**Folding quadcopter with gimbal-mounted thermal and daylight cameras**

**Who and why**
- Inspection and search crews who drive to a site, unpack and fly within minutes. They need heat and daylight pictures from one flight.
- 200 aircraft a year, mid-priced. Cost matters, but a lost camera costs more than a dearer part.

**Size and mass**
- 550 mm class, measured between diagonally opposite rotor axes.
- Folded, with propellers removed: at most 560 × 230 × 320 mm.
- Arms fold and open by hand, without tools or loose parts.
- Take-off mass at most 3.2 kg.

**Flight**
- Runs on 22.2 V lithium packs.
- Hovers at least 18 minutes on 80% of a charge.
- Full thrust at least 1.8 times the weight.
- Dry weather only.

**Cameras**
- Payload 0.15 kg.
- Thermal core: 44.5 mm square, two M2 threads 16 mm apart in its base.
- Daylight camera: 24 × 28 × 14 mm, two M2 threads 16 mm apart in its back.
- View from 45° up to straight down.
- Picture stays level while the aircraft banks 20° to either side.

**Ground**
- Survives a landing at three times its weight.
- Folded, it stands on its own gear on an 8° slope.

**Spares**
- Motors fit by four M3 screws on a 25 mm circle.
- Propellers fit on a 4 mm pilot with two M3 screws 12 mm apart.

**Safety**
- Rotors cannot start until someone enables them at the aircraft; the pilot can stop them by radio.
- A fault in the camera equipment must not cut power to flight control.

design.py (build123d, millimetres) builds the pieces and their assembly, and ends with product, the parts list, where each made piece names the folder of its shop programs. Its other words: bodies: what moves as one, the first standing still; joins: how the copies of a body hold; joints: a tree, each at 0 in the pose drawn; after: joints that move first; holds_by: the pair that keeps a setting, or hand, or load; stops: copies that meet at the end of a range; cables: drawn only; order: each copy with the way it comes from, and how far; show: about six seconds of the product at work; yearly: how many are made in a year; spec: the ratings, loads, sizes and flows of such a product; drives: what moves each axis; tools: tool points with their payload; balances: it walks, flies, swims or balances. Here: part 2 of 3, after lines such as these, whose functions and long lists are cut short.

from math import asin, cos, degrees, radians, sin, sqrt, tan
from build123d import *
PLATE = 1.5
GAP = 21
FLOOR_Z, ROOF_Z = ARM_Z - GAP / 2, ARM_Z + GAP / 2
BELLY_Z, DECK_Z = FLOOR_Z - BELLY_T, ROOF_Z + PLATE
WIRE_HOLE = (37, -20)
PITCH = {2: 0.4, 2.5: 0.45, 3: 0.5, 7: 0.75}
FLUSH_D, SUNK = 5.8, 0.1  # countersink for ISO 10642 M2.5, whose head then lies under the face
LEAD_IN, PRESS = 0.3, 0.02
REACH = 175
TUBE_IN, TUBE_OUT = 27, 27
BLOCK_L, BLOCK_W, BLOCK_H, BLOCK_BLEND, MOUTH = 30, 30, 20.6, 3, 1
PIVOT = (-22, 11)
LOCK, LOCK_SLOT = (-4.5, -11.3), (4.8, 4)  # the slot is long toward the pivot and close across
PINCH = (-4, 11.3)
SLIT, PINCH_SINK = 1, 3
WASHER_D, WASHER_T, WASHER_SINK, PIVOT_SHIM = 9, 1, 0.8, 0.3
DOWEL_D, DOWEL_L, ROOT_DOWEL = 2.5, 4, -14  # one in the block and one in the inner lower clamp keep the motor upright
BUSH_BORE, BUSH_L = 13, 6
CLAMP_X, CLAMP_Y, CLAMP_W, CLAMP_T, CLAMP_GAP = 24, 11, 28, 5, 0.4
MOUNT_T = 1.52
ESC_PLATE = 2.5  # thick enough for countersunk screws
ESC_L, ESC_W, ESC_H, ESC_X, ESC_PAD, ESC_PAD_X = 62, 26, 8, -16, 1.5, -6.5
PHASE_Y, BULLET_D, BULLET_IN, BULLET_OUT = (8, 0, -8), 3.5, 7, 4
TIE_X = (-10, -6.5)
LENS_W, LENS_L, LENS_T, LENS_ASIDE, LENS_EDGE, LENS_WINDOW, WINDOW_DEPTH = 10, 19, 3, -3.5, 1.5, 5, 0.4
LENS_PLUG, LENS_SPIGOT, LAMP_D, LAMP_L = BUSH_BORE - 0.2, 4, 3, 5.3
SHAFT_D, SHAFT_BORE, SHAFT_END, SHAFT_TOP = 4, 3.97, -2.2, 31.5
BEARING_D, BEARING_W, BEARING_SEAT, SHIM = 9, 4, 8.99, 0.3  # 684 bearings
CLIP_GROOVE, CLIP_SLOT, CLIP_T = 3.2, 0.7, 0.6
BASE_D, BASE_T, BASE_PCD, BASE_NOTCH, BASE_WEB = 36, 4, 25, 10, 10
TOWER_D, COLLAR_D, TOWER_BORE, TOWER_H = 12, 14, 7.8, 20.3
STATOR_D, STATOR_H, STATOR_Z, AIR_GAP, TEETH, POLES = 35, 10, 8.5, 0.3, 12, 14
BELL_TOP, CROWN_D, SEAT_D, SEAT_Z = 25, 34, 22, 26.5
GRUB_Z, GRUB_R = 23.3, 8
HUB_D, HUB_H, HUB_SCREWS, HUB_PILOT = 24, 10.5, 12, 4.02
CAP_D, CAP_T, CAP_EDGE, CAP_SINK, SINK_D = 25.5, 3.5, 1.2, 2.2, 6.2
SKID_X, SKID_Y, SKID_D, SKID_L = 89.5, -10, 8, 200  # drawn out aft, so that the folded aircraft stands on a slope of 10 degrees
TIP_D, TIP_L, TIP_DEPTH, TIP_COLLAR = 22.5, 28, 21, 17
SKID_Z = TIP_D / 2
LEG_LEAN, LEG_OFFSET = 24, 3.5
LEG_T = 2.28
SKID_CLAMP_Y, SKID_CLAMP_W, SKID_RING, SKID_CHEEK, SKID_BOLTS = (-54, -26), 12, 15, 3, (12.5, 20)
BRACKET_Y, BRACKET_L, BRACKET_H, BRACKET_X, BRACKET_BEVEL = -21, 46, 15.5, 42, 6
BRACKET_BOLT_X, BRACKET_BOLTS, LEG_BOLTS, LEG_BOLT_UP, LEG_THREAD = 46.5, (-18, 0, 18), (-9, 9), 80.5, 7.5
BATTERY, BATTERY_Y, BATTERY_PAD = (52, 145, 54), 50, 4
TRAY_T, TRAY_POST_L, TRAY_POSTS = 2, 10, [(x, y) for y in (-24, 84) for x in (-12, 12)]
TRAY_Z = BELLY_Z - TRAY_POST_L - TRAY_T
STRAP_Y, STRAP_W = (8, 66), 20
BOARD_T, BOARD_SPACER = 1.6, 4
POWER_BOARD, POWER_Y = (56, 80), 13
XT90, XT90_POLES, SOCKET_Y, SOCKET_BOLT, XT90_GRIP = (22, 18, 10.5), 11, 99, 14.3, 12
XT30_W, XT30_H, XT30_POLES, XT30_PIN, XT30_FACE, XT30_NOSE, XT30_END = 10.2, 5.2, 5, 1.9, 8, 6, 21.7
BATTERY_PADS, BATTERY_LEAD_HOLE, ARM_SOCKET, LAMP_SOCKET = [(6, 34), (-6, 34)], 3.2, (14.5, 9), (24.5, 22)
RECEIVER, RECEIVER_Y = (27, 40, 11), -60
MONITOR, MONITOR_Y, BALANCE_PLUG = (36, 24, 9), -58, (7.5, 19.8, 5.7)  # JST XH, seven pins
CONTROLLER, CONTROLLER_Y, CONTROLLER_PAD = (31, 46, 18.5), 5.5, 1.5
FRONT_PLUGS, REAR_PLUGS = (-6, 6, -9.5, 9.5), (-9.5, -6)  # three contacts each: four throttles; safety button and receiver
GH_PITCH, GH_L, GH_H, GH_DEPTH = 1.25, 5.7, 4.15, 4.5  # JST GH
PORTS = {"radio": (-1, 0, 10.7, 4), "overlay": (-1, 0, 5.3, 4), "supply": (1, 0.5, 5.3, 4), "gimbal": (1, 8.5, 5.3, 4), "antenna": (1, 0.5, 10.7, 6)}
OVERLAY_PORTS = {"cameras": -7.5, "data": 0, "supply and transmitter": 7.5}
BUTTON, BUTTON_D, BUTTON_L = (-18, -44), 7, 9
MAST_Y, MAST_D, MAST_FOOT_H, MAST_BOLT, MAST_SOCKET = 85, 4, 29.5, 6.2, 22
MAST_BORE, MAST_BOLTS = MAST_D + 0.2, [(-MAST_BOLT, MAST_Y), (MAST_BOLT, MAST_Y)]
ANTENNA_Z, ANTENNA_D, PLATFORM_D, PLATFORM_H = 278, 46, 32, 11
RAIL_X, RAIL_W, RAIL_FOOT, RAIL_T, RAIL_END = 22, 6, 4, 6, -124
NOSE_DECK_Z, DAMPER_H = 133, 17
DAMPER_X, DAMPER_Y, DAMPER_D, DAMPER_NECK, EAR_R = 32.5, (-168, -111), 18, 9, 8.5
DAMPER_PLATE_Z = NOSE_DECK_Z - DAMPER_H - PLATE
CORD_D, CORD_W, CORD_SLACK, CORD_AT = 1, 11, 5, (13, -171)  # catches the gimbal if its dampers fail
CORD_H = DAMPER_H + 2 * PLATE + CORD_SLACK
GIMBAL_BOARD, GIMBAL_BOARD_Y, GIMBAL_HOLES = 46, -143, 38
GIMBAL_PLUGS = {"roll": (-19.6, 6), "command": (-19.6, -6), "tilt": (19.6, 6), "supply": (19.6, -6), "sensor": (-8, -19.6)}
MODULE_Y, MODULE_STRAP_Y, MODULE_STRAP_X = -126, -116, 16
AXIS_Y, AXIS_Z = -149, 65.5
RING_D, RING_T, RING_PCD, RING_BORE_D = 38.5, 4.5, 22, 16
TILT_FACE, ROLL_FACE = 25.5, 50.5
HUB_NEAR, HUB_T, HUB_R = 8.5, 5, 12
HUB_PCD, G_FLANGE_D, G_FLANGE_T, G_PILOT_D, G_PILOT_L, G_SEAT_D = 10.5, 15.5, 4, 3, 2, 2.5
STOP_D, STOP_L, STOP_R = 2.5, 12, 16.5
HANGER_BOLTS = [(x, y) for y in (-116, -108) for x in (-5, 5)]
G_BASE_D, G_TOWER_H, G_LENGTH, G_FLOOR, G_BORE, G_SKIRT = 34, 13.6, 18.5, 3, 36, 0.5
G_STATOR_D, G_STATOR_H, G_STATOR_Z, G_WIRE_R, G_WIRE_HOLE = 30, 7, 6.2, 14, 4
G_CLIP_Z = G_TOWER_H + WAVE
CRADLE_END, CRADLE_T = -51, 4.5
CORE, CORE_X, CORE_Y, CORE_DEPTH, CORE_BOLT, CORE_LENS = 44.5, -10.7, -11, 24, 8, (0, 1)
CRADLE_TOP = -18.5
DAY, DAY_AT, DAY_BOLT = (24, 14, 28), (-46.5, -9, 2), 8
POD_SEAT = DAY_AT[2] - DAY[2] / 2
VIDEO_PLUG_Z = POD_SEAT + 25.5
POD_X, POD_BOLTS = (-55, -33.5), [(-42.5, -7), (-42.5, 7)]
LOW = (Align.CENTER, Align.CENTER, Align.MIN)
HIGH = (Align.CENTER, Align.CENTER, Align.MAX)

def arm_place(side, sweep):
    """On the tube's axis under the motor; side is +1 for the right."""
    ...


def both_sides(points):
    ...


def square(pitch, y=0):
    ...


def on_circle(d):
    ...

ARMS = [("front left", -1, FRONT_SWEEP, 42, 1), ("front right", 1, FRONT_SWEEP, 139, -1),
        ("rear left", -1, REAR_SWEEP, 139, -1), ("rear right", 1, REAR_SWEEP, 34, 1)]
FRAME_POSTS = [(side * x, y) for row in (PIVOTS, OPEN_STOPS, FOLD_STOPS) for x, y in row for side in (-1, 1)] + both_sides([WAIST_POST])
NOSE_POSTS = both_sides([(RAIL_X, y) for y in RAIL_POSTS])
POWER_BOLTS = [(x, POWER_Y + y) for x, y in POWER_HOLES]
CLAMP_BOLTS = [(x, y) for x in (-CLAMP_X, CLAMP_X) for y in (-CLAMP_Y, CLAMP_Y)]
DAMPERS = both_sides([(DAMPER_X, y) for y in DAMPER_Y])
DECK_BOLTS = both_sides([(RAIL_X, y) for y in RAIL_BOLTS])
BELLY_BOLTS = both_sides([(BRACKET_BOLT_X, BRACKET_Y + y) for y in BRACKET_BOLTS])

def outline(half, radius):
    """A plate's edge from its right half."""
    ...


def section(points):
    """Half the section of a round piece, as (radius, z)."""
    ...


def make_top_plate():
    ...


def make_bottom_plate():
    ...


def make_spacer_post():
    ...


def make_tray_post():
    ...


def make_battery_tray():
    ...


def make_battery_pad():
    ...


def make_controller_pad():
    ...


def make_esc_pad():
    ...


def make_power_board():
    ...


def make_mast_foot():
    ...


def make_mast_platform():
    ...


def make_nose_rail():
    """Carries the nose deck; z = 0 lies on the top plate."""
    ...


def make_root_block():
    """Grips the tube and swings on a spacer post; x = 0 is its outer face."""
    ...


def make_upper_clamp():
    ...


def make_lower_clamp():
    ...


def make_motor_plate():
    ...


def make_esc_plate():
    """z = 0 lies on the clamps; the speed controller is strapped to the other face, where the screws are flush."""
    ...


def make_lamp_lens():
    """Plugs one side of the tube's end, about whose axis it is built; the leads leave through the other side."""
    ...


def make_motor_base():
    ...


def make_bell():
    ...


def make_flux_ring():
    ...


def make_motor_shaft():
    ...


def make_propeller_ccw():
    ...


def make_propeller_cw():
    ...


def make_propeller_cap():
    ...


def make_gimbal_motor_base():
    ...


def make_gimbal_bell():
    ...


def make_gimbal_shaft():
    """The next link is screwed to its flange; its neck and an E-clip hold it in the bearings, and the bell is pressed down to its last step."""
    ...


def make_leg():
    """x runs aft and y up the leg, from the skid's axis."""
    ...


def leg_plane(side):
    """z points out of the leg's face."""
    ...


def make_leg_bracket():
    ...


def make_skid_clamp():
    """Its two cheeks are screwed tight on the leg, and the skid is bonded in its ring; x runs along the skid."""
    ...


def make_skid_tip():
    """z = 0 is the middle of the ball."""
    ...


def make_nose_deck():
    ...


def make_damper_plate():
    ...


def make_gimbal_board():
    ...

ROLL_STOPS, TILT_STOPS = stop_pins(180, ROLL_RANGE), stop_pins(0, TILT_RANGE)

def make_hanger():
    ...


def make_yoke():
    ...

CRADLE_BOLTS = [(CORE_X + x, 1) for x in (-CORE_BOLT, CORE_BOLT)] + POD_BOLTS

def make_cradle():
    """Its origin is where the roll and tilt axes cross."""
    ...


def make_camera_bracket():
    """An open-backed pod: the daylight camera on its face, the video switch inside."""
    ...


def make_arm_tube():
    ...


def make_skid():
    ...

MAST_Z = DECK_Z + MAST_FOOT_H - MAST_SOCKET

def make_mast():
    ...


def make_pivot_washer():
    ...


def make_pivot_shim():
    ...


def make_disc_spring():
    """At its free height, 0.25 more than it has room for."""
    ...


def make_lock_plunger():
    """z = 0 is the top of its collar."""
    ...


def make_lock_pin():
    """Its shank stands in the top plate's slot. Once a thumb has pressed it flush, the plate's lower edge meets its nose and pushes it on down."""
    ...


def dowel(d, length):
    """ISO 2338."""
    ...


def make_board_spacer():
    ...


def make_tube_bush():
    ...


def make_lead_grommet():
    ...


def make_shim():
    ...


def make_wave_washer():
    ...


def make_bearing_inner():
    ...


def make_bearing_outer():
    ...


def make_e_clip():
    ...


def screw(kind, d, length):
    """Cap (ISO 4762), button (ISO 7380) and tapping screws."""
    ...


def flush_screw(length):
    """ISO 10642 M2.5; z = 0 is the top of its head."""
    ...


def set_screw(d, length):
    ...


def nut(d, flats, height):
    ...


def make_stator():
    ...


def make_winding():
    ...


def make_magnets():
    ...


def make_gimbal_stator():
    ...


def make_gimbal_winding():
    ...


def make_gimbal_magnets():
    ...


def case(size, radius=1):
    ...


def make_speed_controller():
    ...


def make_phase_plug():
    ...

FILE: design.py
def band(width, height, radius, thick, wide):
    """A closed strap round a section of that width and height; it lies across z."""
    with BuildPart() as strap:
        with BuildSketch():
            RectangleRounded(width + 2 * thick, height + 2 * thick, radius + thick)
            RectangleRounded(width, height, radius, mode=Mode.SUBTRACT)
        extrude(amount=wide / 2, both=True)
    return strap.part


TIE_H = ESC_H + ESC_PAD + ESC_PLATE
STRAP_H = BATTERY[2] + BATTERY_PAD + TRAY_T
OVERLAY, RADIO = (24, 38, 8.5), (27.5, 43, 9.5)


def make_cable_tie():
    with BuildPart() as tie:
        add(band(ESC_W, TIE_H, 0.05, 0.9, 2.5))
        with Locations((ESC_W / 2 + 0.5, TIE_H / 2 - 2, 0)):
            Box(3, 4, 3.2, align=(Align.MIN, Align.CENTER, Align.CENTER))
    return tie.part


def make_battery_strap():
    return band(BATTERY[0], STRAP_H, 0.05, 1.2, STRAP_W)


def make_module_strap():
    high = PLATE + OVERLAY[2] + RADIO[2]
    with BuildPart() as strap:
        with BuildSketch():
            for grow, mode in ((1, Mode.ADD), (0, Mode.SUBTRACT)):
                with BuildSketch(mode=mode) as loop:
                    with Locations((0, -grow)):
                        Rectangle(2 * (MODULE_STRAP_X - 0.5 + grow), high + 2 * grow, align=(Align.CENTER, Align.MIN))
                    fillet(loop.vertices().group_by(Axis.Y)[-1], 6 + grow)
        extrude(amount=6, both=True)
    return strap.part


def make_safety_cord():
    """A loop through both nose plates, closed by a crimped sleeve on the upper one."""
    with BuildPart() as cord:
        add(band(CORD_W, CORD_H, 0.8, CORD_D, CORD_D))
        with Locations((0, CORD_H / 2, 0)):
            Box(7, 2, 2.5, align=(Align.CENTER, Align.MIN, Align.CENTER))
    return cord.part


def make_mast_tie():
    with BuildPart() as tie:
        with BuildSketch():
            with Locations((0, -1.6)):
                SlotOverall(8.8, 5.6, rotation=90)
                SlotOverall(7.2, MAST_D, rotation=90, mode=Mode.SUBTRACT)
        extrude(amount=2.5)
    return tie.part


def make_battery():
    return case(BATTERY, 4)


def make_battery_socket():
    w, l, h = XT90
    with BuildPart() as socket:
        Box(w, l, h, align=LOW)
        Box(2 * SOCKET_BOLT + 6, 7, 4, align=LOW)
        with Locations((0, l / 2, h / 2)):
            Box(w - 2.4, l, h - 2, mode=Mode.SUBTRACT)
        with Locations((-SOCKET_BOLT, 0), (SOCKET_BOLT, 0)):
            Hole(1.25)
    return socket.part


def make_battery_plug():
    w, l, h = XT90
    with BuildPart() as plug:
        Box(w, XT90_GRIP, h, align=(Align.CENTER, Align.MIN, Align.CENTER))
        Box(w - 2.4 + PRESS, l / 2, h - 2 + PRESS, align=(Align.CENTER, Align.MAX, Align.CENTER))
    return plug.part


def make_arm_socket():
    """Stands on the power board, over its two pins, and points along +x."""
    with BuildPart() as socket:
        with Locations((XT30_FACE, 0, XT30_H / 2)):
            Box(XT30_FACE + 1.5, XT30_W, XT30_H, align=(Align.MAX, Align.CENTER, Align.CENTER))
            Box(XT30_NOSE, XT30_W - 1.4, XT30_H - 1.4, align=(Align.MIN, Align.CENTER, Align.CENTER))
        with Locations((0, -XT30_POLES / 2), (0, XT30_POLES / 2)):
            Cylinder(XT30_PIN / 2 - 0.05, 2.5, align=HIGH)
    return socket.part


def make_arm_plug():
    with BuildPart() as plug:
        with BuildSketch(Plane.YZ.offset(XT30_FACE)):
            with Locations((-XT30_POLES / 2, XT30_H / 2), (XT30_POLES / 2, XT30_H / 2)):  # sleeved solder cups
                Circle(1.9)
        extrude(amount=XT30_END - XT30_FACE)
        with Locations((XT30_FACE, 0, XT30_H / 2)):
            Box(10.4, XT30_W, XT30_H, align=(Align.MIN, Align.CENTER, Align.CENTER))
            Box(XT30_NOSE + 0.3, XT30_W - 1.4 - PRESS, XT30_H - 1.4 - PRESS, align=(Align.MIN, Align.CENTER, Align.CENTER), mode=Mode.SUBTRACT)
    return plug.part


def make_flight_controller():
    w, l, h = CONTROLLER
    with BuildPart() as unit:
        with BuildSketch():
            RectangleRounded(w, l, 2)
        extrude(amount=h - 1.5)
        with Locations((0, -l / 2, 8), (0, l / 2, 8)):  # a bay of sockets at each end
            Box(24, 3, 11, mode=Mode.SUBTRACT)
        with Locations(*[(x, -l / 2, 8) for x in FRONT_PLUGS], *[(x, l / 2, 8) for x in REAR_PLUGS]):
            Box(2.6, 12, 8, mode=Mode.SUBTRACT)
        for end, x, z, contacts in PORTS.values():
            with Locations((x, end * l / 2, z)):
                Box(GH_PITCH * (contacts + 1), 2 * GH_DEPTH, GH_H, mode=Mode.SUBTRACT)
    return unit.part


def make_controller_lid():
    with BuildPart() as lid:
        with BuildSketch():
            RectangleRounded(CONTROLLER[0], CONTROLLER[1], 2)
        extrude(amount=1.5)
        chamfer(lid.edges().group_by(Axis.Z)[-1], 0.8)
        with Locations((-7, 1, 1.5), (-2, 1, 1.5)):  # lamp windows
            Hole(1.3, 0.4)
        with Locations(*both_sides([(CONTROLLER[0] / 2, -15), (CONTROLLER[0] / 2, 15)])):  # notches for the case's catches
            Box(3.6, 9, 4, mode=Mode.SUBTRACT)
    return lid.part


def make_servo_plug():
    with BuildPart() as plug:
        Box(2.62, 13, 8.02, align=(Align.CENTER, Align.MAX, Align.CENTER))
    return plug.part


def signal_plug(contacts):
    with BuildPart() as plug:
        Box(GH_PITCH * (contacts + 1) + PRESS, GH_L, GH_H + PRESS, align=(Align.CENTER, Align.MAX, Align.CENTER))
    return plug.part


def make_receiver():
    return case(RECEIVER)


def make_cell_monitor():
    with BuildPart() as unit:
        add(case(MONITOR, 0.6))
        with Locations((MONITOR[0] / 2, 0, 1)):
            Box(*BALANCE_PLUG, align=LOW, mode=Mode.SUBTRACT)
    return unit.part


def make_balance_plug():
    with BuildPart() as plug:
        Box(BALANCE_PLUG[0], BALANCE_PLUG[1] + 0.02, BALANCE_PLUG[2], align=LOW)
    return plug.part


def make_video_overlay():
    with BuildPart() as unit:
        add(case(OVERLAY, 0.6))
        with Locations((-5, -OVERLAY[1] / 2, 4), (5, -OVERLAY[1] / 2, 4)):
            Box(7, 4, 3.5, mode=Mode.SUBTRACT)
        with Locations(*[(x, OVERLAY[1] / 2, OVERLAY[2] / 2) for x in OVERLAY_PORTS.values()]):
            Box(5 * GH_PITCH, 2 * GH_DEPTH, GH_H, mode=Mode.SUBTRACT)
    return unit.part


def make_telemetry_radio():
    with BuildPart() as radio:
        with BuildSketch():
            RectangleRounded(RADIO[0], RADIO[1], 7)
        extrude(amount=RADIO[2])
        fillet(radio.edges().group_by(Axis.Z)[-1], 4.5)
        fillet(radio.edges().group_by(Axis.Z)[0], 2.5)
        with Locations(Location((-6, RADIO[1] / 2 - 1.5, 3.5), (0, -90, 0))):  # antenna stub
            Cylinder(2.6, 12.5, align=LOW)
    return radio.part


def make_video_transmitter():
    with BuildPart() as unit:
        add(case((36, 17, 12)))
        with Locations((-10, -2.5, 11)):  # stub antenna
            Cylinder(6, 15, align=LOW)
        fillet(unit.edges().sort_by(Axis.Z)[-1], 2)
    return unit.part


def make_antenna():
    with BuildPart() as dish:
        revolve(section([(0, 0), (ANTENNA_D / 2 - 4, 0), (ANTENNA_D / 2 - 1, 1.5), (ANTENNA_D / 2, 4), (0, 4)]), Axis.Z)
        with Locations(Location((0, 3 - ANTENNA_D / 2, 3), (90, 0, 0))):  # cable grommet
            Cylinder(2.6, 5, align=LOW)
        with Locations((0, 0, 4)):
            Cylinder(ANTENNA_D / 2, 4, align=LOW, mode=Mode.SUBTRACT)
    return dish.part


def make_radome():
    with BuildPart() as dome:
        Cylinder(ANTENNA_D / 2, 6, align=LOW)
        fillet(dome.edges().sort_by(Axis.Z)[-1], 5)
    return dome.part


def make_safety_button():
    with BuildPart() as button:
        revolve(section([(0, -BUTTON_L), (BUTTON_D / 2, -BUTTON_L), (BUTTON_D / 2, 0), (4.8, 0), (4.8, 5), (3, 5), (3, 9), (2.4, 9.6), (0, 9.6)]), Axis.Z)
    return button.part


def make_lamp():
    with BuildPart() as led:
        Cylinder(LAMP_D / 2, LAMP_L, align=LOW)
        fillet(led.edges().sort_by(Axis.Z)[-1], 1.2)
    return led.part


def make_damper():
    """z = 0 lies midway between the plates."""
    h, neck = DAMPER_H / 2, DAMPER_NECK / 2
    with BuildPart() as ball:
        with BuildSketch(Plane.XZ):
            with BuildLine():
                Polyline((3, 0), (3, h + PLATE + 1.5), (6.2, h + PLATE + 1.5), (7, h + PLATE + 0.7), (7, h + PLATE), (neck, h + PLATE), (neck, h), (7, h), (7, h - 1.5), (6.2, h - 1.8))
                ThreePointArc((6.2, h - 1.8), (8.3, 3.4), (DAMPER_D / 2, 0))
                mirror(about=Plane.XZ)
            make_face()
        revolve(axis=Axis.Z)
    return ball.part


def make_thermal_camera():
    """z = 0 is its face, and the lens looks along +z."""
    h = CORE / 2
    with BuildPart() as camera:
        with BuildSketch():
            add(outline([(h - 8, -h), (h, 8 - h), (h, h - 3), (h - 3, h)], 0.8))
        extrude(amount=-CORE_DEPTH)
        chamfer(camera.edges().group_by(Axis.Z)[-1], 0.4)
        with Locations((0, 2, -CORE_DEPTH)):  # interface module
            Box(38, 36, 6, align=HIGH)
        with Locations((0, h, -8)):  # seam of the shutter housing
            Box(CORE, 1, 0.8, mode=Mode.SUBTRACT)
        with Locations((0, h, -4.5)):  # the shutter's cover lies in a recess
            Box(19, 1, 6.2, mode=Mode.SUBTRACT)
        barrel = section([(0, 0), (14.5, 0), (14.5, 7), (13.5, 8), (12, 8), (12, 17.4), (11.4, 18), (9, 18), (8.6, 16), (5.6, 14), (5.6, 13.3), (6, 13), (6, 12), (0, 12)])
        revolve(Pos(CORE_LENS) * barrel, Axis((*CORE_LENS, 0), (0, 0, 1)))
        with Locations(CORE_LENS):
            with Locations((0, 14.5, 4)):  # the focus lock's notch
                Box(5, 2.4, 4, mode=Mode.SUBTRACT)
            with Locations((-10.5, 0, 18), (10.5, 0, 18)):  # spanner notches
                Box(1.6, 6, 1.6, mode=Mode.SUBTRACT)
        with Locations(*square(29)):
            Hole(0.9, 1)
        with Locations(*[Location((x, -h, CORE_Y - 1), (90, 0, 0)) for x in (-CORE_BOLT, CORE_BOLT)]):
            Hole(1, 5)
    return camera.part


def lens(d, rise):
    with BuildPart() as glass:
        with BuildSketch(Plane.XZ):
            with BuildLine():
                Polyline((0, 1 + rise), (0, 0), (d / 2, 0), (d / 2, 1))
                TangentArc((0, 1 + rise), (d / 2, 1), tangent=(1, 0))
            make_face()
        revolve(axis=Axis.Z)
    return glass.part


def make_thermal_lens():
    return lens(12, 1.5)


def make_daylight_camera():
    w, l, h = DAY
    with BuildPart() as camera:
        Box(w, h, l, align=HIGH)
        chamfer(camera.edges(), 0.8)
        with BuildSketch(Plane.XY.offset(-4)):  # seam of the front cover
            Rectangle(w, h)
            RectangleRounded(w - 0.8, h - 0.8, 1.2, mode=Mode.SUBTRACT)
        extrude(amount=-0.6, mode=Mode.SUBTRACT)
        revolve(section([(0, 0), (7.5, 0), (7.5, 3), (6, 3.5), (6, 11.5), (5.5, 12), (4.4, 12), (3.7, 11.3), (4, 11), (4, 10), (0, 10)]), Axis.Z)
        with Locations(*square(17)):
            Hole(0.8, 1)
        with Locations(*[Location((0, y, -l), (180, 0, 0)) for y in (-DAY_BOLT, DAY_BOLT)]):
            Hole(1, 5)
    return camera.part


def make_daylight_lens():
    return lens(8, 0.6)


def make_video_switch():
    with BuildPart() as unit:
        add(case((16, 11, 30), 0.6))
        with Locations((-8, 0, 25.5)):
            Box(8, 8, 6, mode=Mode.SUBTRACT)
    return unit.part


def make_video_plug():
    with BuildPart() as plug:
        Box(13, 8.02, 6, align=LOW)
        fillet(plug.edges().group_by(Axis.X)[0], 1.2)
    return plug.part


def make_gimbal_sensor():
    with BuildPart() as sensor:
        Box(16, 15, 1.6, align=HIGH)
        with Locations((4, 0, -1.6)):
            Box(6, 9, 3, align=HIGH)
    return sensor.part


# ---------------------------------------------------------------- where things stand

FLIP = Rot(180, 0, 0)
ALONG_X = Rot(0, 90, 0)
FORWARD = Rot(90, 0, 0)
arms = [arm_place(side, sweep) for _, side, sweep, _, _ in ARMS]
roots = [arm * Pos(-REACH, 0, 0) * Rot(90 - 90 * row[1], 0, 0) for arm, row in zip(arms, ARMS)]
motors = [arm * Pos(0, 0, GAP / 2 + MOUNT_T) for arm in arms]
rotors = [Pos(motor.position) * Rot(0, 0, row[3]) for motor, row in zip(motors, ARMS)]
lamps = [arm * Pos(TUBE_OUT, 0, 0) * Rot(90 * row[1], 0, 0) * ALONG_X for arm, row in zip(arms, ARMS)]
hinges = [arm * Pos(PIVOT[0] - REACH, row[1] * PIVOT[1], 0) for arm, row in zip(arms, ARMS)]
locks = [arm * Pos(LOCK[0] - REACH, row[1] * LOCK[1], BLOCK_H / 2) for arm, row in zip(arms, ARMS)]
legs = [leg_plane(side).location for side in (-1, 1)]
skid_clamps = [leg * Pos(side * y, 0, 0) for side, leg in zip((-1, 1), legs) for y in SKID_CLAMP_Y]
pivot = Pos(0, AXIS_Y, AXIS_Z)
roll_motor = pivot * Plane((0, ROLL_FACE, 0), (-1, 0, 0), (0, 1, 0)).location
tilt_motor = pivot * Plane((TILT_FACE, 0, 0), (0, 0, -1), (1, 0, 0)).location
gimbal_motors = [roll_motor, tilt_motor]
thermal = pivot * Pos(CORE_X, CORE_Y, CRADLE_TOP + CORE / 2) * FORWARD
daylight = pivot * Pos(DAY_AT[0], DAY_AT[1] - DAY[1] / 2, DAY_AT[2]) * FORWARD
controller = Pos(0, CONTROLLER_Y, DECK_Z + CONTROLLER_PAD)
transmitter = legs[1] * Pos(-30, 68.5, LEG_OFFSET + LEG_T / 2)
ESC_Z = -GAP / 2 - TIE_H
POWER_Z = FLOOR_Z + BOARD_SPACER
power_top = Pos(0, POWER_Y, POWER_Z + BOARD_T)
arm_sockets = [power_top * Pos(side * ARM_SOCKET[0], ARM_SOCKET[1] * (1 if sweep > 0 else -1)) * Rot(0, 0, 90 - 90 * side) for _, side, sweep, _, _ in ARMS]
ports = {name: controller * Pos(x, end * (CONTROLLER[1] / 2 - GH_DEPTH), z) * Rot(0, 0, 90 + 90 * end) for name, (end, x, z, _) in PORTS.items()}
overlay = Pos(0, MODULE_Y, NOSE_DECK_Z + PLATE)
overlay_ports = {name: overlay * Pos(x, OVERLAY[1] / 2 - GH_DEPTH, OVERLAY[2] / 2) * Rot(0, 0, 180) for name, x in OVERLAY_PORTS.items()}
GIMBAL_BOARD_Z = DAMPER_PLATE_Z + PLATE + BOARD_SPACER
monitor = Pos(0, MONITOR_Y, BELLY_Z - MONITOR[2])
BATTERY_Z = TRAY_Z - BATTERY_PAD - BATTERY[2]
bearing_seats = [motor * Pos(0, 0, z) for motor in motors for z in (0, TOWER_H - BEARING_W)] + [motor * Pos(0, 0, z) for motor in gimbal_motors for z in (0, G_TOWER_H - BEARING_W)]

if __name__ == "__main__":
    post, tray_post, rail = make_spacer_post(), make_tray_post(), make_nose_rail()
    block, upper_clamp, lower_clamp = make_root_block(), make_upper_clamp(), make_lower_clamp()
    arm_tube, motor_plate, esc_plate, esc, esc_pad, tie = make_arm_tube(), make_motor_plate(), make_esc_plate(), make_speed_controller(), make_esc_pad(), make_cable_tie()
    lamp_lens, lamp, washer, spacer = make_lamp_lens(), make_lamp(), make_pivot_washer(), make_board_spacer()
    bush, pivot_shim, disc, plunger, lock_pin = make_tube_bush(), make_pivot_shim(), make_disc_spring(), make_lock_plunger(), make_lock_pin()
    tube_dowel, stop_pin, wave, flush = dowel(DOWEL_D, DOWEL_L), dowel(STOP_D, STOP_L), make_wave_washer(), flush_screw(8)
    arm_socket, arm_plug, phase_plug, four_way = make_arm_socket(), make_arm_plug(), make_phase_plug(), signal_plug(4)
    base, stack, coils, bell, ring, magnets, shaft = make_motor_base(), make_stator(), make_winding(), make_bell(), make_flux_ring(), make_magnets(), make_motor_shaft()
    inner, outer, shim, clip = make_bearing_inner(), make_bearing_outer(), make_shim(), make_e_clip()
    ccw, cw, cap = make_propeller_ccw(), make_propeller_cw(), make_propeller_cap()
    leg, bracket, skid_clamp, skid, tip = make_leg(), make_leg_bracket(), make_skid_clamp(), make_skid(), make_skid_tip()
    g_base, g_stack, g_coils, g_bell, g_magnets, g_shaft = make_gimbal_motor_base(), make_gimbal_stator(), make_gimbal_winding(), make_gimbal_bell(), make_gimbal_magnets(), make_gimbal_shaft()
    damper, strap, servo_plug, grommet = make_damper(), make_battery_strap(), make_servo_plug(), make_lead_grommet()
    b3x5, b3x6, b3x8, b3x12, b3x16 = (screw("button", 3, length) for length in (5, 6, 8, 12, 16))
    b25x6, b25x10, b25x12 = (screw("button", 2.5, length) for length in (6, 10, 12))
    c25x16, c3x8, c2x5, c2x8 = screw("cap", 2.5, 16), screw("cap", 3, 8), screw("cap", 2, 5), screw("cap", 2, 8)
    t22, t29, grub = screw("tapping", 2.2, 9.5), screw("tapping", 2.9, 9.5), set_screw(2, 6)
    nut25, nut3 = nut(2.5, 5, 2), nut(3, 5.5, 2.4)
    cheek = LEG_T / 2 + SKID_CHEEK

    assembly = Compound(children=[
        Pos(0, 0, BELLY_Z) * make_bottom_plate(),  # Bottom plate-1
        Pos(0, 0, ROOF_Z) * make_top_plate(),  # Top plate-1
        *[Pos(*p, FLOOR_Z) * post for p in FRAME_POSTS + NOSE_POSTS],  # Spacer post
        *[Pos(*p, BELLY_Z) * FLIP * b3x8 for p in FRAME_POSTS + NOSE_POSTS],  # Belly screw
        *[Pos(*p, DECK_Z) * b3x6 for p in FRAME_POSTS],  # Frame screw
        *[Pos(*p, BELLY_Z - TRAY_POST_L) * tray_post for p in TRAY_POSTS],  # Tray post
        Pos(0, 0, TRAY_Z) * make_battery_tray(),  # Battery tray-1
        *[Pos(*p, FLOOR_Z) * b3x8 for p in TRAY_POSTS],  # Tray post screw
        *[Pos(*p, TRAY_Z) * FLIP * b3x6 for p in TRAY_POSTS],  # Tray screw
        Pos(0, 30, TRAY_Z - BATTERY_PAD) * make_battery_pad(),  # Battery pad-1
        Pos(0, BATTERY_Y, BATTERY_Z) * make_battery(),  # Battery-1
        *[Pos(0, y, BATTERY_Z + STRAP_H / 2) * FORWARD * strap for y in STRAP_Y],  # Battery strap
        Pos(0, SOCKET_Y, FLOOR_Z) * make_battery_socket(),  # Battery socket-1
        *[Pos(x, SOCKET_Y, BELLY_Z) * FLIP * b25x6 for x in (-SOCKET_BOLT, SOCKET_BOLT)],  # Socket screw
        Pos(0, SOCKET_Y + XT90[1] / 2, FLOOR_Z + XT90[2] / 2) * make_battery_plug(),  # Battery plug-1
        Pos(0, POWER_Y, POWER_Z) * make_power_board(),  # Power board-1
        *[place * arm_socket for place in arm_sockets],  # Arm socket
        *[place * arm_plug for place in arm_sockets],  # Arm plug
        *[Pos(*p, FLOOR_Z) * spacer for p in POWER_BOLTS],  # Board spacer
        *[Pos(*p, POWER_Z + BOARD_T) * b3x12 for p in POWER_BOLTS],  # Power board screw
        *[Pos(*p, BELLY_Z) * FLIP * nut3 for p in POWER_BOLTS],  # Nut M3
        Pos(0, RECEIVER_Y, FLOOR_Z) * make_receiver(),  # Receiver-1
        monitor * make_cell_monitor(),  # Cell monitor-1
        monitor * Pos(MONITOR[0] / 2, 0, 1) * make_balance_plug(),  # Balance plug-1
        Pos(0, CONTROLLER_Y, DECK_Z) * make_controller_pad(),  # Controller pad-1
        controller * make_flight_controller(),  # Flight controller-1
        controller * Pos(0, 0, CONTROLLER[2] - 1.5) * make_controller_lid(),  # Controller lid-1
        *[controller * Pos(x, 6 - CONTROLLER[1] / 2, 8) * servo_plug for x in FRONT_PLUGS],  # Servo plug
        *[controller * Pos(x, CONTROLLER[1] / 2 - 6, 8) * Rot(0, 0, 180) * servo_plug for x in REAR_PLUGS],  # Servo plug
        *[ports[name] * four_way for name in PORTS if name != "antenna"],  # Signal plug
        ports["antenna"] * signal_plug(6),  # Antenna plug-1
        Pos(*BUTTON, DECK_Z) * make_safety_button(),  # Safety button-1
        Pos(*BUTTON, ROOF_Z) * FLIP * nut(BUTTON_D, 9, 2),  # Button nut-1
        Pos(0, MAST_Y, DECK_Z) * make_mast_foot(),  # Mast foot-1
        *[Pos(*p, ROOF_Z) * FLIP * t29 for p in MAST_BOLTS],  # Mast screw
        Pos(0, MAST_Y, MAST_Z) * make_mast(),  # Mast-1
        Pos(0, MAST_Y, ANTENNA_Z - 19) * make_mast_tie(),  # Mast tie-1
        Pos(0, MAST_Y, ANTENNA_Z) * make_mast_platform(),  # Mast platform-1
        Pos(0, MAST_Y, ANTENNA_Z) * make_antenna(),  # Antenna-1
        Pos(0, MAST_Y, ANTENNA_Z + 4) * make_radome(),  # Radome-1

        *[place * Pos(0, 0, LEG_OFFSET) * Rot(0, turn, 0) * leg for place, turn in zip(legs, (180, 0))],  # Leg
        *[Pos(0, BRACKET_Y, 0) * Rot(0, 0, turn) * bracket for turn in (180, 0)],  # Leg bracket
        *[place * Pos(side * (BRACKET_Y + y), LEG_BOLT_UP, LEG_OFFSET + LEG_T / 2) * b3x8 for side, place in zip((-1, 1), legs) for y in LEG_BOLTS],  # Leg screw
        *[Pos(*p, FLOOR_Z) * b3x8 for p in BELLY_BOLTS],  # Bracket screw
        *[place * skid_clamp for place in skid_clamps],  # Skid clamp
        *[place * Pos(0, y, LEG_OFFSET + cheek) * b25x12 for place in skid_clamps for y in SKID_BOLTS],  # Skid screw
        *[place * Pos(0, y, LEG_OFFSET - cheek) * FLIP * nut25 for place in skid_clamps for y in SKID_BOLTS],  # Skid nut
        *[Pos(side * SKID_X, SKID_Y + SKID_L / 2, SKID_Z) * FORWARD * skid for side in (-1, 1)],  # Skid
        *[Pos(side * SKID_X, SKID_Y + end * (SKID_L / 2 + TIP_L - TIP_D / 2 - TIP_DEPTH), SKID_Z) * Rot(-90 * end, 0, 0) * tip for side in (-1, 1) for end in (-1, 1)],  # Skid tip
        transmitter * make_video_transmitter(),  # Video transmitter-1

        *[root * block for root in roots],  # Root block
        *[root * Pos(*PINCH, BLOCK_H / 2 - PINCH_SINK) * c25x16 for root in roots],  # Pinch screw
        *[hinge * Pos(0, 0, GAP / 2 - WASHER_T) * washer for hinge in hinges],  # Pivot washer
        *[hinge * Pos(0, 0, WASHER_SINK - BLOCK_H / 2 - PIVOT_SHIM) * pivot_shim for hinge in hinges],  # Pivot shim
        *[hinge * Pos(0, 0, -GAP / 2) * disc for hinge in hinges],  # Disc spring
        *[lock * plunger for lock in locks],  # Lock plunger
        *[lock * lock_pin for lock in locks],  # Lock pin
        *[arm * Pos(-REACH - TUBE_IN, 0, 0) * ALONG_X * arm_tube for arm in arms],  # Arm tube
        *[arm * Pos(x, 0, 0) * ALONG_X * bush for arm in arms for x in (-REACH - BLOCK_L, TUBE_OUT - BUSH_L)],  # Tube bush
        *[place * tube_dowel for root, arm in zip(roots, arms) for place in (root * Pos(ROOT_DOWEL, 0, BLOCK_H / 2 - DOWEL_L), arm * Pos(-CLAMP_X, 0, -GAP / 2))],  # Tube dowel
        *[arm * Pos(-CLAMP_X, 0, 0) * upper_clamp for arm in arms],  # Inner upper clamp
        *[arm * Pos(-CLAMP_X, 0, 0) * FLIP * lower_clamp for arm in arms],  # Inner lower clamp
        *[arm * Pos(CLAMP_X, 0, 0) * upper_clamp for arm in arms],  # Outer upper clamp
        *[arm * Pos(CLAMP_X, 0, 0) * FLIP * lower_clamp for arm in arms],  # Outer lower clamp
        *[arm * Pos(0, 0, GAP / 2) * motor_plate for arm in arms],  # Motor plate
        *[arm * Pos(0, 0, -GAP / 2) * FLIP * esc_plate for arm in arms],  # ESC plate
        *[motor * Pos(*p) * c25x16 for motor in motors for p in CLAMP_BOLTS[:2]],  # Inner clamp screw
        *[motor * Pos(*p) * c25x16 for motor in motors for p in CLAMP_BOLTS[2:]],  # Clamp screw
        *[arm * Pos(*p, SUNK - GAP / 2 - ESC_PLATE) * FLIP * flush for arm in arms for p in CLAMP_BOLTS],  # ESC plate screw
        *[arm * Pos(ESC_PAD_X, 0, ESC_Z + ESC_H) * esc_pad for arm in arms],  # ESC pad
        *[arm * Pos(ESC_X, 0, ESC_Z) * esc for arm in arms],  # Speed controller
        *[arm * Pos(ESC_X - ESC_L / 2, y, ESC_Z + ESC_H / 2) * ALONG_X * phase_plug for arm in arms for y in PHASE_Y],  # Phase plug
        *[arm * Pos(x, 0, ESC_Z + TIE_H / 2) * Plane.YZ.location * tie for arm in arms for x in TIE_X],  # Cable tie
        *[place * lamp_lens for place in lamps],  # Lamp lens
        *[place * Pos(LENS_ASIDE, 0, -LENS_SPIGOT) * lamp for place in lamps],  # Lamp

        *[motor * base for motor in motors],  # Motor base
        *[motor * Pos(*p, -MOUNT_T) * FLIP * b3x5 for motor in motors for p in on_circle(BASE_PCD)],  # Motor screw
        *[motor * Pos(0, 0, STATOR_Z) * stack for motor in motors],  # Stator
        *[motor * Pos(0, 0, STATOR_Z) * coils for motor in motors],  # Winding
        *[seat * outer for seat in bearing_seats],  # Bearing outer
        *[seat * inner for seat in bearing_seats],  # Bearing inner
        *[rotor * bell for rotor in rotors],  # Bell
        *[rotor * ring for rotor in rotors],  # Flux ring
        *[rotor * Pos(0, 0, STATOR_Z - 0.5) * magnets for rotor in rotors],  # Magnets
        *[rotor * shaft for rotor in rotors],  # Motor shaft
        *[rotor * Pos(0, -SHAFT_D / 2 - 6, GRUB_Z) * FORWARD * grub for rotor in rotors],  # Grub screw
        *[rotor * Pos(0, 0, -SHIM) * shim for rotor in rotors],  # Shim
        *[rotor * Pos(0, 0, TOWER_H) * wave for rotor in rotors],  # Wave washer
        *[motor * Pos(0, 0, G_TOWER_H) * wave for motor in gimbal_motors],  # Wave washer
        *[rotor * Pos(0, 0, -SHIM - CLIP_T) * clip for rotor in rotors],  # E-clip
        *[motor * Pos(0, 0, G_CLIP_Z) * clip for motor in gimbal_motors],  # E-clip

        *[rotor * Pos(0, 0, SEAT_Z + HUB_H / 2) * ccw for rotor, row in zip(rotors, ARMS) if row[4] > 0],  # Propeller CCW
        *[rotor * Pos(0, 0, SEAT_Z + HUB_H / 2) * cw for rotor, row in zip(rotors, ARMS) if row[4] < 0],  # Propeller CW
        *[rotor * Pos(0, 0, SEAT_Z + HUB_H) * cap for rotor in rotors],  # Propeller cap
        *[rotor * Pos(x, 0, SEAT_Z + HUB_H + CAP_T - CAP_SINK) * b3x16 for rotor in rotors for x in (-HUB_SCREWS / 2, HUB_SCREWS / 2)],  # Propeller screw

        *[Pos(side * RAIL_X, 0, DECK_Z) * rail for side in (-1, 1)],  # Nose rail
        *[Pos(*p, DECK_Z + RAIL_FOOT) * b3x12 for p in NOSE_POSTS],  # Rail screw
        Pos(0, 0, NOSE_DECK_Z) * make_nose_deck(),  # Nose deck-1
        *[Pos(*p, NOSE_DECK_Z + PLATE + RAIL_T) * b25x10 for p in DECK_BOLTS],  # Deck screw
        *[Pos(*p, NOSE_DECK_Z) * FLIP * Rot(0, 0, 30) * nut25 for p in DECK_BOLTS],  # Deck nut
        overlay * make_video_overlay(),  # Video overlay-1
        *[place * four_way for place in overlay_ports.values()],  # Signal plug
        Pos(0, MODULE_Y - 1, NOSE_DECK_Z + PLATE + OVERLAY[2]) * make_telemetry_radio(),  # Telemetry radio-1
        Pos(0, MODULE_STRAP_Y, NOSE_DECK_Z) * FORWARD * make_module_strap(),  # Module strap-1
        *[Pos(*p, NOSE_DECK_Z - DAMPER_H / 2) * damper for p in DAMPERS],  # Damper
        Pos(0, 0, DAMPER_PLATE_Z) * make_damper_plate(),  # Damper plate-1
        Pos(*CORD_AT, NOSE_DECK_Z + PLATE - CORD_H / 2) * FORWARD * make_safety_cord(),  # Safety cord-1
        Pos(0, GIMBAL_BOARD_Y, GIMBAL_BOARD_Z) * make_gimbal_board(),  # Gimbal board-1
        *[Pos(*p, DAMPER_PLATE_Z + PLATE) * spacer for p in square(GIMBAL_HOLES, GIMBAL_BOARD_Y)],  # Board spacer
        *[Pos(*p, GIMBAL_BOARD_Z + BOARD_T) * b25x10 for p in square(GIMBAL_HOLES, GIMBAL_BOARD_Y)],  # Gimbal board screw
        *[Pos(*p, DAMPER_PLATE_Z) * FLIP * nut25 for p in square(GIMBAL_HOLES, GIMBAL_BOARD_Y)],  # Gimbal board nut
        roll_motor * make_hanger(),  # Hanger-1
        *[Pos(*p, DAMPER_PLATE_Z + PLATE) * b25x6 for p in HANGER_BOLTS],  # Hanger screw
        tilt_motor * make_yoke(),  # Yoke-1
        pivot * make_cradle(),  # Cradle-1
        *[motor * g_base for motor in gimbal_motors],  # Gimbal motor base
        *[motor * Pos(0, G_WIRE_R, 0) * grommet for motor in gimbal_motors],  # Lead grommet
        *[motor * Pos(*p, -RING_T) * FLIP * c3x8 for motor in gimbal_motors for p in on_circle(RING_PCD)],  # Gimbal motor screw
        *[motor * Pos(0, 0, G_STATOR_Z) * g_stack for motor in gimbal_motors],  # Gimbal stator
        *[motor * Pos(0, 0, G_STATOR_Z) * g_coils for motor in gimbal_motors],  # Gimbal winding
        *[motor * g_bell for motor in gimbal_motors],  # Gimbal bell
        *[motor * Pos(0, 0, G_STATOR_Z - 0.5) * g_magnets for motor in gimbal_motors],  # Gimbal magnets
        *[motor * g_shaft for motor in gimbal_motors],  # Gimbal shaft
        *[motor * Pos(*p, SUNK - HUB_NEAR - HUB_T) * FLIP * flush for motor in gimbal_motors for p in on_circle(HUB_PCD)],  # Hub screw
        *[motor * Pos(*p, -STOP_L) * stop_pin for motor, stops in zip(gimbal_motors, (ROLL_STOPS, TILT_STOPS)) for p in stops],  # Stop pin
        thermal * make_thermal_camera(),  # Thermal camera-1
        thermal * Pos(*CORE_LENS, 12) * make_thermal_lens(),  # Thermal lens-1
        *[pivot * Pos(*p, CRADLE_TOP - CRADLE_T) * FLIP * c2x8 for p in CRADLE_BOLTS[:2]],  # Thermal camera screw
        pivot * make_camera_bracket(),  # Camera bracket-1
        *[pivot * Pos(*p, CRADLE_TOP - CRADLE_T) * FLIP * t22 for p in POD_BOLTS],  # Camera bracket screw
        daylight * make_daylight_camera(),  # Daylight camera-1
        daylight * Pos(0, 0, 10) * make_daylight_lens(),  # Daylight lens-1
        *[daylight * Pos(0, y, -DAY[1] - 2) * FLIP * c2x5 for y in (-DAY_BOLT, DAY_BOLT)],  # Daylight camera screw
        pivot * Pos(-45, 9, POD_SEAT) * make_video_switch(),  # Video switch-1
        pivot * Pos(-55.5, 9, VIDEO_PLUG_Z - 3) * make_video_plug(),  # Video plug-1
        pivot * Pos(7.5, -4, CRADLE_TOP - CRADLE_T) * make_gimbal_sensor(),  # Gimbal sensor-1
    ])


# ---------------------------------------------------------------- the product

CARBON, ANODISED, CHAMPAGNE, BLACK = "#232325 plastic", "#1d1d20 anodised", "#b59d80 anodised", "black plastic"
LAMINATE, ALUMINIUM = "phenolic laminate", "aluminium 6061-T6"
PLUNGER = "press-in spring plunger 5 x 15 with collar, pin 3.8 with tapered nose, stroke 4, 4 to 9 N"
WORLD = Location()


def made(name, material, finish, folder=None, **more):
    return {name: {"folder": folder or name.lower().replace(" ", "_"), "material": material, "finish": finish, **more}}


def bought(name, unit, finish=None, material=None, grams=None, **more):
    given = {"finish": finish, "material": material, "grams": grams}
    return {name: {"bought": unit, **{key: value for key, value in given.items() if value}, **more}}


def tapped(d, start, end):
    return {"male": False, "d": d, "pitch": PITCH[d], "from": list(start), "to": list(end)}


def copies(name, *numbers):
    return [f"{name}-{n}" for n in numbers]


def share(name, k, each):
    """The copies that belong to arm, leg or motor number k."""
    return copies(name, *range(each * (k - 1) + 1, each * k + 1))


def at(place, *point):
    return [round(v, 3) for v in (place * Pos(*point)).position]


def way(place, *direction):
    return [round(v, 4) for v in (place * Pos(*direction)).position - place.position]


def put(names, direction=None, travel=30, **more):
    return {"put": [names] if isinstance(names, str) else names, **({"from": list(direction), "travel": travel} if direction else {}), **more}


def cable(d, finish, *stretches):
    """A lead along straights whose corners are rounded; a stretch is (body, place, point, ...)."""
    stops = [(body, Vector(at(place, *p))) for body, place, *points in stretches for p in points]
    runs = [b[1] - a[1] for a, b in zip(stops, stops[1:])]
    room = [run.length * (0.95 if k in (0, len(runs) - 1) else 0.48) for k, run in enumerate(runs)]
    through = [(*stops[0], runs[0])]
    for k, (body, corner) in enumerate(stops[1:-1]):
        back = min(room[k], room[k + 1], 5 * d + 6)
        through += [(body, corner - runs[k].normalized() * back, runs[k]), (body, corner + runs[k + 1].normalized() * back, runs[k + 1])]
    through.append((*stops[-1], runs[-1]))
    return {"d": d, "finish": finish, "through": [[body, [round(v, 2) for v in p], [round(v, 3) for v in run.normalized()]] for body, p, run in through]}


UP, DOWN, FORE, AFT = (0, 0, 1), (0, 0, -1), (0, -1, 0), (0, 1, 0)
FOUR = (1, 2, 3, 4)
PROPELLERS = ["Propeller CCW-1", "Propeller CW-1", "Propeller CW-2", "Propeller CCW-2"]
FOLDS = [90 - sweep for _, _, sweep, _, _ in ARMS]
gimbal_top = Pos(0, GIMBAL_BOARD_Y, GIMBAL_BOARD_Z + BOARD_T)
PLUG_Z = DECK_Z + CONTROLLER_PAD + 8
FRONT_PLUG_Y, REAR_PLUG_Y = CONTROLLER_Y - CONTROLLER[1] / 2 - 7, CONTROLLER_Y + CONTROLLER[1] / 2 + 7


def stator_parts(k):
    return [f"Motor base-{k}", f"Stator-{k}", f"Winding-{k}", *share("Bearing outer", k, 2)]


def arm_body(k):
    single = ("Root block", "Pinch screw", "Lock plunger", "Pivot washer", "Pivot shim", "Arm tube", "Inner upper clamp", "Inner lower clamp", "Outer upper clamp",
              "Outer lower clamp", "Motor plate", "ESC plate", "ESC pad", "Speed controller", "Lamp lens", "Lamp")
    several = {"Cable tie": 2, "Tube bush": 2, "Tube dowel": 2, "Inner clamp screw": 2, "Clamp screw": 2, "Phase plug": 3, "ESC plate screw": 4, "Motor screw": 4}
    return [*[f"{name}-{k}" for name in single], *stator_parts(k), *[c for name, each in several.items() for c in share(name, k, each)]]


def spindle_parts(k):
    """What turns with the shaft of motor k; 5 and 6 are the gimbal's."""
    return [f"E-clip-{k}", f"Wave washer-{k}", *share("Bearing inner", k, 2)]


def rotor_body(k):
    return [*[f"{name}-{k}" for name in ("Bell", "Flux ring", "Magnets", "Motor shaft", "Grub screw", "Shim", "Propeller cap")], PROPELLERS[k - 1],
            *share("Propeller screw", k, 2), *spindle_parts(k)]


def gimbal_rotor(k):
    return [*[f"{name}-{k}" for name in ("Gimbal bell", "Gimbal magnets", "Gimbal shaft")], *share("Hub screw", k, 4), *spindle_parts(k + 4)]


def bearing_steps(k, place):
    """The shaft is pressed through one bearing while a tubular anvil reaches its inner ring through the other's empty seat.
    The other bearing follows, under a sleeve that bears on both its rings."""
    lower, upper = zip(share("Bearing outer", k, 2), share("Bearing inner", k, 2))
    return put(list(lower), way(place, *DOWN), 10), put(list(upper), way(place, *UP), 10)


def arm_steps(k):
    arm, rotor, root = arms[k - 1], rotors[k - 1], roots[k - 1]
    out = way(arm, 1, 0, 0)
    (inner_bush, outer_bush), (root_dowel, clamp_dowel) = share("Tube bush", k, 2), share("Tube dowel", k, 2)
    lower_bearing, upper_bearing = bearing_steps(k, rotor)
    return [
        {"group": f"bell {k}", "steps": [put(f"Bell-{k}"), put(f"Motor shaft-{k}", DOWN, 20), put(f"Grub screw-{k}", way(rotor, 0, -1, 0), 20), put(f"Flux ring-{k}", DOWN),
                                         put(f"Magnets-{k}", DOWN)]},
        {"group": f"motor {k}", "steps": [put(f"Motor base-{k}"), upper_bearing, put([f"Stator-{k}", f"Winding-{k}"], UP), put(f"Wave washer-{k}", UP, 10),
                                          put(f"@bell {k}", UP, 40), lower_bearing, put(f"Shim-{k}", DOWN, 20), put(f"E-clip-{k}", way(rotor, -1, 0, 0)),
                                          put(f"Motor plate-{k}", DOWN), put(share("Motor screw", k, 4), DOWN)]},
        {"group": f"boom {k}", "steps": [put(f"Root block-{k}"), put([f"Lock plunger-{k}", f"Lock pin-{k}"], UP, 20), put(f"Arm tube-{k}", out, 40), put(root_dowel, way(root, *UP), 10),
                                         put(f"Pinch screw-{k}", way(root, *UP)), put(inner_bush, way(arm, -1, 0, 0), 10), put(outer_bush, out, 10)]},
        {"group": f"arm {k}", "steps": [
            put(f"ESC plate-{k}"), put([f"Inner lower clamp-{k}", f"Outer lower clamp-{k}"], UP), put(share("ESC plate screw", k, 4), DOWN), put(clamp_dowel, UP, 15),
            put(f"@boom {k}", UP), put([f"Inner upper clamp-{k}", f"Outer upper clamp-{k}"], UP), put(f"@motor {k}", UP),
            put(share("Inner clamp screw", k, 2) + share("Clamp screw", k, 2), UP, 50), put(f"ESC pad-{k}", DOWN), put(f"Speed controller-{k}", DOWN),
            *[put(c, in_place="tied") for c in share("Cable tie", k, 2)], put(share("Phase plug", k, 3), way(arm, -1, 0, 0), 10), put(f"@lamp {k}", out)]},
    ]


def leg_steps(k):
    out = way(legs[k - 1], *UP)
    return {"group": f"leg {k}", "steps": [
        put(f"Leg-{k}"), put(f"Leg bracket-{k}", way(legs[k - 1], *DOWN)), put(share("Leg screw", k, 2), out), put(share("Skid clamp", k, 2), way(legs[k - 1], 0, -1, 0)),
        put(f"Skid-{k}", FORE, 200), put(share("Skid screw", k, 4), out), put(share("Skid nut", k, 4), way(legs[k - 1], *DOWN)),
        put(share("Skid tip", k, 2)[0], FORE), put(share("Skid tip", k, 2)[1], AFT)]}


def gimbal_motor_steps(k):
    motor = gimbal_motors[k - 1]
    out, back = way(motor, *UP), way(motor, *DOWN)
    lower_bearing, upper_bearing = bearing_steps(k + 4, motor)
    return [
        {"group": f"gimbal bell {k}", "steps": [put(f"Gimbal bell-{k}"), put(f"Gimbal magnets-{k}", back)]},
        {"group": f"gimbal motor {k}", "steps": [
            put(f"Gimbal motor base-{k}"), put(f"Lead grommet-{k}", back, 10), lower_bearing, put([f"Gimbal stator-{k}", f"Gimbal winding-{k}"], out),
            put(f"Gimbal shaft-{k}", back), upper_bearing, put(f"Wave washer-{k + 4}", out, 10), put(f"E-clip-{k + 4}", path=[way(motor, -4.8, 0, 0), way(motor, 0, 0, 10)]),
            put(f"@gimbal bell {k}", out)]}]


def arm_cables(k):
    """Plus, minus, throttle and lamp leads through the tube, and the three phase leads. Each lead that crosses the fold has a bight of slack between the plates."""
    name, side, sweep, _, _ = ARMS[k - 1]
    body, arm, lamp, socket, end = f"{name} arm", arms[k - 1], lamps[k - 1], arm_sockets[k - 1], 1 if sweep > 0 else -1
    mouth, esc_end, esc_z = -(TUBE_OUT + REACH + TUBE_IN), ESC_X + ESC_L / 2, ESC_Z + ESC_H / 2

    def tube_run(aside, high, reach, lead=18):
        return [("frame", lamp, (aside, side * high, mouth - lead)), (body, lamp, (aside, side * high, mouth + 14), (aside, side * high, reach))]

    leads = []
    for pole in (-1, 1):
        outer = -pole * side * end
        x, y, z = side * (47.3 + 1.6 * outer), end * (ARM_SOCKET[1] - outer * XT30_POLES / 2), 10.5 + 1.6 * outer
        bight = [(x, -28, z), (side * 13, -28, z), (side * 13, -51, z)] if end < 0 else [(x, 31, z)]
        leads.append(cable(3, "black rubber", ("frame", socket, (XT30_END, pole * XT30_POLES / 2, XT30_H / 2)), ("frame", power_top, (x, y, XT30_H / 2), *bight),
                           *tube_run(3.9, 1.55 * outer, 6 + 1.55 * outer), (body, arm, (TUBE_OUT + 6 + 1.55 * outer, side * 1.6 * outer, esc_z), (esc_end, side * 1.6 * outer, esc_z))))
    plug, hole = FRONT_PLUGS[k - 1], (side * (WIRE_HOLE[0] + 2 * end), WIRE_HOLE[1] - 1 + end)
    over = [(plug, FRONT_PLUG_Y, PLUG_Z), (plug, -33 + 2 * end, PLUG_Z), (side * 24, -31 + 2 * end, PLUG_Z - 3), (*hole, PLUG_Z - 1 + 2 * end)]
    under = [(*hole, 108.5), (side * 30, -5, 109.8), (side * 30, 42, 109.8)] if end > 0 else [(*hole, 109.5), (side * 13, -21, 109.5), (side * 13, -39, 109.5)]
    leads.append(cable(1.3, "orange rubber", ("frame", WORLD, *over, *under), *tube_run(3.2, -4.3, -160),
                       (body, lamp, (0.5, -side * 3, -120), (0.5, side * 3, -80), (3.2, side * 4.3, -40), (3.2, side * 4.3, 1.5)),
                       (body, arm, (TUBE_OUT + 7, side * 8, 0), (TUBE_OUT + 8, side * 4.6, esc_z), (esc_end, side * 4.6, esc_z))))
    y = end * LAMP_SOCKET[1]
    under = [(side * 44, y, 0), (side * 44, 45, -3), (side * 19, 43, -3)] if end > 0 else [(side * 35, y, 2), (side * 35, -43, 0), (side * 17, -44, 0), (side * 17, -61, 0)]
    leads.append(cable(1.2, "black rubber", ("frame", power_top, (side * LAMP_SOCKET[0], y, 2), *under), *tube_run(LENS_ASIDE, 0, -LENS_SPIGOT, 8)))
    near, root_x = side * end, ESC_X - ESC_L / 2 - BULLET_OUT
    for y, bow, wide, low in zip((2.4, 0, -2.4), (13, 14, 13), (13, -12, -15), PHASE_Y):
        leads.append(cable(1.8, "black rubber", (body, arm, (-10, near * y, 17.6), (-23, near * y, 13.6), (-40, near * (y + wide / 4), 18.5), (root_x - bow, near * wide, 3),
                                                 (root_x - bow + 1, near * (wide + low) / 2, esc_z), (root_x, near * low, esc_z))))
    return leads


def side_entry(name, reach, aside=0):
    """Up to a socket at the gimbal board's left or right edge."""
    x, y = GIMBAL_PLUGS[name]
    return ("frame", gimbal_top, (x + (reach + aside) * x / abs(x), y - aside, 2), (x, y - aside, 2))


def gimbal_leads(aside, finish):
    """One of the three phase leads of the roll motor and of the tilt motor."""
    out = [(0, G_WIRE_R, 4.5), (0, G_WIRE_R, -2)]
    return [cable(0.8, finish, ("frame", roll_motor * Pos(aside, 0, 0), *out, (0, 22, -6), (0, 33, -6.5), (15, 41, -13)),
                  ("frame", Pos(-aside, 0, 0), (-15, -112, 126), (-30, -127, 125.5)), side_entry("roll", 12, aside)),
            cable(0.8, finish, ("yoke", tilt_motor * Pos(aside, 0, 0), *out, (0, 23, -6.3), (0, 32 + aside, -6.3), (-17, 32 + aside, -6.3)),
                  ("frame", Pos(aside, 0, 0), (15, -122, 92), (5, -125, 95), (6, -116, 99), (15, -112, 103), (15, -112, 126), (30, -127, 125.5)), side_entry("tilt", 12, aside))]


def camera_loom(aside):
    """From the video plug in a slack arch to the hanger, round a bight beside the roll motor, and on to the nose."""
    beside = Pos(aside, aside, aside)
    return [("cradle", pivot * beside, (-59.5, 13, VIDEO_PLUG_Z), (-59.5, 23, VIDEO_PLUG_Z), (-47, 23, 20)),
            ("frame", beside, (-37, -128, 106), (-10, -124, 94), (-15, -111, 81), (-24, -107, 64), (-33, -95, 73), (-22, -97, 106))]


def leaving(port, reach):
    return ("frame", port, (0, -GH_L, 0), (0, -GH_L - reach, 0))


def entering(port, reach):
    return ("frame", port, (0, -GH_L - reach, 0), (0, -GH_L, 0))


def rise(place, point, height):
    return ("frame", place, (*point, 0), (*point, height))


product = {
    "name": "Folding quadcopter with thermal gimbal",
    "yearly": 200,
    "pieces": {
        **made("Bottom plate", LAMINATE, CARBON), **made("Top plate", LAMINATE, CARBON), **made("Battery tray", LAMINATE, CARBON),
        **made("ESC plate", LAMINATE, CARBON), **made("Nose deck", LAMINATE, CARBON), **made("Damper plate", LAMINATE, CARBON),
        **made("Motor plate", ALUMINIUM, ANODISED), **made("Leg", "aluminium 7075-T6", ANODISED),
        **made("Spacer post", ALUMINIUM, ANODISED), **made("Tray post", ALUMINIUM, ANODISED), **made("Root block", ALUMINIUM, ANODISED),
        **made("Inner upper clamp", ALUMINIUM, CHAMPAGNE, "upper_clamp"), **made("Inner lower clamp", ALUMINIUM, CHAMPAGNE, "lower_clamp"),
        **made("Outer upper clamp", ALUMINIUM, ANODISED, "upper_clamp"), **made("Outer lower clamp", ALUMINIUM, ANODISED, "lower_clamp"),
        **made("Leg bracket", ALUMINIUM, ANODISED), **made("Nose rail", ALUMINIUM, ANODISED),
        **made("Motor base", ALUMINIUM, ANODISED), **made("Bell", ALUMINIUM, ANODISED), **made("Propeller cap", ALUMINIUM, ANODISED),
        **made("Flux ring", "mild steel S235", "#2e2d30 paint"), **made("Motor shaft", "hardened shaft steel", "steel"), **made("Gimbal shaft", "stainless steel 303", "stainless steel"),
        **made("Propeller CCW", "PA6-GF30", "#4b494e plastic"), **made("Propeller CW", "PA6-GF30", "#4b494e plastic"),
        **made("Hanger", ALUMINIUM, ANODISED), **made("Yoke", ALUMINIUM, ANODISED), **made("Cradle", ALUMINIUM, ANODISED),
        **made("Gimbal motor base", ALUMINIUM, ANODISED), **made("Gimbal bell", ALUMINIUM, ANODISED),
        **made("Mast foot", "PA12", BLACK), **made("Mast platform", "PA12", BLACK), **made("Skid clamp", "PA12", BLACK), **made("Camera bracket", "PA12", BLACK),
        **made("Lamp lens", "PC", "#dcdcdc plastic"), **made("Skid tip", "foam", "#303032 plastic"),
        **made("Battery pad", "foam", BLACK), **made("Controller pad", "foam", BLACK), **made("ESC pad", "foam", BLACK),
        **made("Power board", "FR4", BLACK), **made("Gimbal board", "FR4", "#1c3f73 plastic"),

        **bought("Arm tube", "roll-wrapped carbon fibre tube 16 x 14, cut to length and cross-drilled", CARBON, "carbon fibre", 17),
        **bought("Skid", "roll-wrapped carbon fibre tube 8 x 6", CARBON, "carbon fibre", 6),
        **bought("Mast", "pultruded carbon fibre rod 4", CARBON, "carbon fibre", 3),
        **bought("Stator", "wound stator 3510, 12 teeth, 380 rpm/V, 22.2 V 18 A", "steel", "steel", 34),
        **bought("Winding", "wound stator 3510, 12 teeth, 380 rpm/V, 22.2 V 18 A", "copper", "copper", 20),
        **bought("Magnets", "NdFeB magnet set, 14 poles, 38 x 35.6 x 11", "nickel", "steel", 10),
        **bought("Gimbal stator", "wound gimbal stator 3007, 12 teeth, 12 V 0.8 A", "steel", "steel", 19),
        **bought("Gimbal winding", "wound gimbal stator 3007, 12 teeth, 12 V 0.8 A", "copper", "copper", 10),
        **bought("Gimbal magnets", "NdFeB rotor ring with back iron 1.6 thick, 14 poles, 36 x 30.6 x 8", "nickel", "steel", 15),
        **bought("Bearing outer", "BEARING 684"), **bought("Bearing inner", "BEARING 684"), **bought("E-clip", "DIN6799 3.2"),
        **bought("Shim", "shim washer 4 x 5.6 x 0.3", "brass", "brass", 0.03),
        **bought("Wave washer", "bearing preload wave washer 4.1 x 5.6, free height 0.8, 10 N at 0.5", "steel", "steel", 0.02),
        **bought("Pivot washer", "phenolic friction washer 5.2 x 9 x 1", "#3a2a20 plastic", LAMINATE, 0.06),
        **bought("Pivot shim", "hardened shim washer 5.2 x 9 x 0.3", "steel", "steel", 0.1),
        **bought("Disc spring", "disc spring 12 x 5.2 x 0.6, free height 0.95, 490 N at 0.7", "blackened steel", "spring steel", 0.4, flexible=True),
        **bought("Lock plunger", PLUNGER, "stainless steel", "stainless steel", 1.5), **bought("Lock pin", PLUNGER, "brass", "stainless steel", 0.5),
        **bought("Tube dowel", "ISO2338 2.5x4"), **bought("Stop pin", "ISO2338 2.5x12", "blackened steel"),
        **bought("Board spacer", "nylon spacer 3.2 x 5 x 4", BLACK, "PA6", 0.06),
        **bought("Tube bush", "nylon cable bush 13 x 14 x 6", BLACK, "PA6", 0.15),
        **bought("Lead grommet", "silicone grommet sleeve 3 x 4 x 4", "black rubber", "silicone", 0.03),
        **bought("Speed controller", "brushless speed controller, 6S 30 A, sleeved, with 3.5 bullet sockets", "#3a3736 plastic", "PVC", 38),
        **bought("Phase plug", "sleeved bullet plug 3.5, 30 A", BLACK, "brass", 0.5),
        **bought("Arm socket", "XT30PW board socket 15 A, 30 A peak", "yellow plastic", "PA6", 1.3),
        **bought("Arm plug", "XT30 plug 15 A, 30 A peak", "yellow plastic", "PA6", 1),
        **bought("Cable tie", "cable tie 2.5 x 100", BLACK, "PA6", 0.3, flexible=True),
        **bought("Mast tie", "cable tie 2.5 x 60", BLACK, "PA6", 0.1, flexible=True),
        **bought("Lamp", "flangeless 3 mm white LED 12 V 20 mA with series resistor", "white plastic", "acrylic", 0.15),
        # Such aircraft mostly fly a plain pack; this one cuts out on a short circuit, while low cells are only reported
        **bought("Battery", "lithium polymer pack 22.2 V 6 Ah 20 C with protection and thermistor", "#58c322 plastic", "PVC", 850),
        **bought("Cell monitor", "cell voltage monitor for 6 lithium cells, 22.2 V, with telemetry output", BLACK, "ABS", 8),
        **bought("Balance plug", "keyed balance plug, 7 pins", "white plastic", "PA6", 0.5),
        **bought("Battery strap", "hook-and-loop battery strap 20 x 300", BLACK, "fabric", 6),
        **bought("Module strap", "hook-and-loop strap 12 x 150", "#3c3b3e plastic", "fabric", 1.5),
        **bought("Battery socket", "XT90 chassis socket 90 A with brass M2.5 inserts", "yellow plastic", "PA6", 9, threads=[tapped(2.5, (x, 0, 0), (x, 0, 4)) for x in (-SOCKET_BOLT, SOCKET_BOLT)]),
        **bought("Battery plug", "XT90 plug 90 A", "yellow plastic", "PA6", 7),
        **bought("Flight controller", "flight controller 5 V with gyroscopes, accelerometers, barometer and buzzer", BLACK, "ABS", 22),
        **bought("Controller lid", "flight controller 5 V with gyroscopes, accelerometers, barometer and buzzer", "#f29a2e plastic", "ABS", 5),
        **bought("Servo plug", "keyed servo plug, 3 contacts, 2.54 pitch", BLACK, "PA6", 0.4),
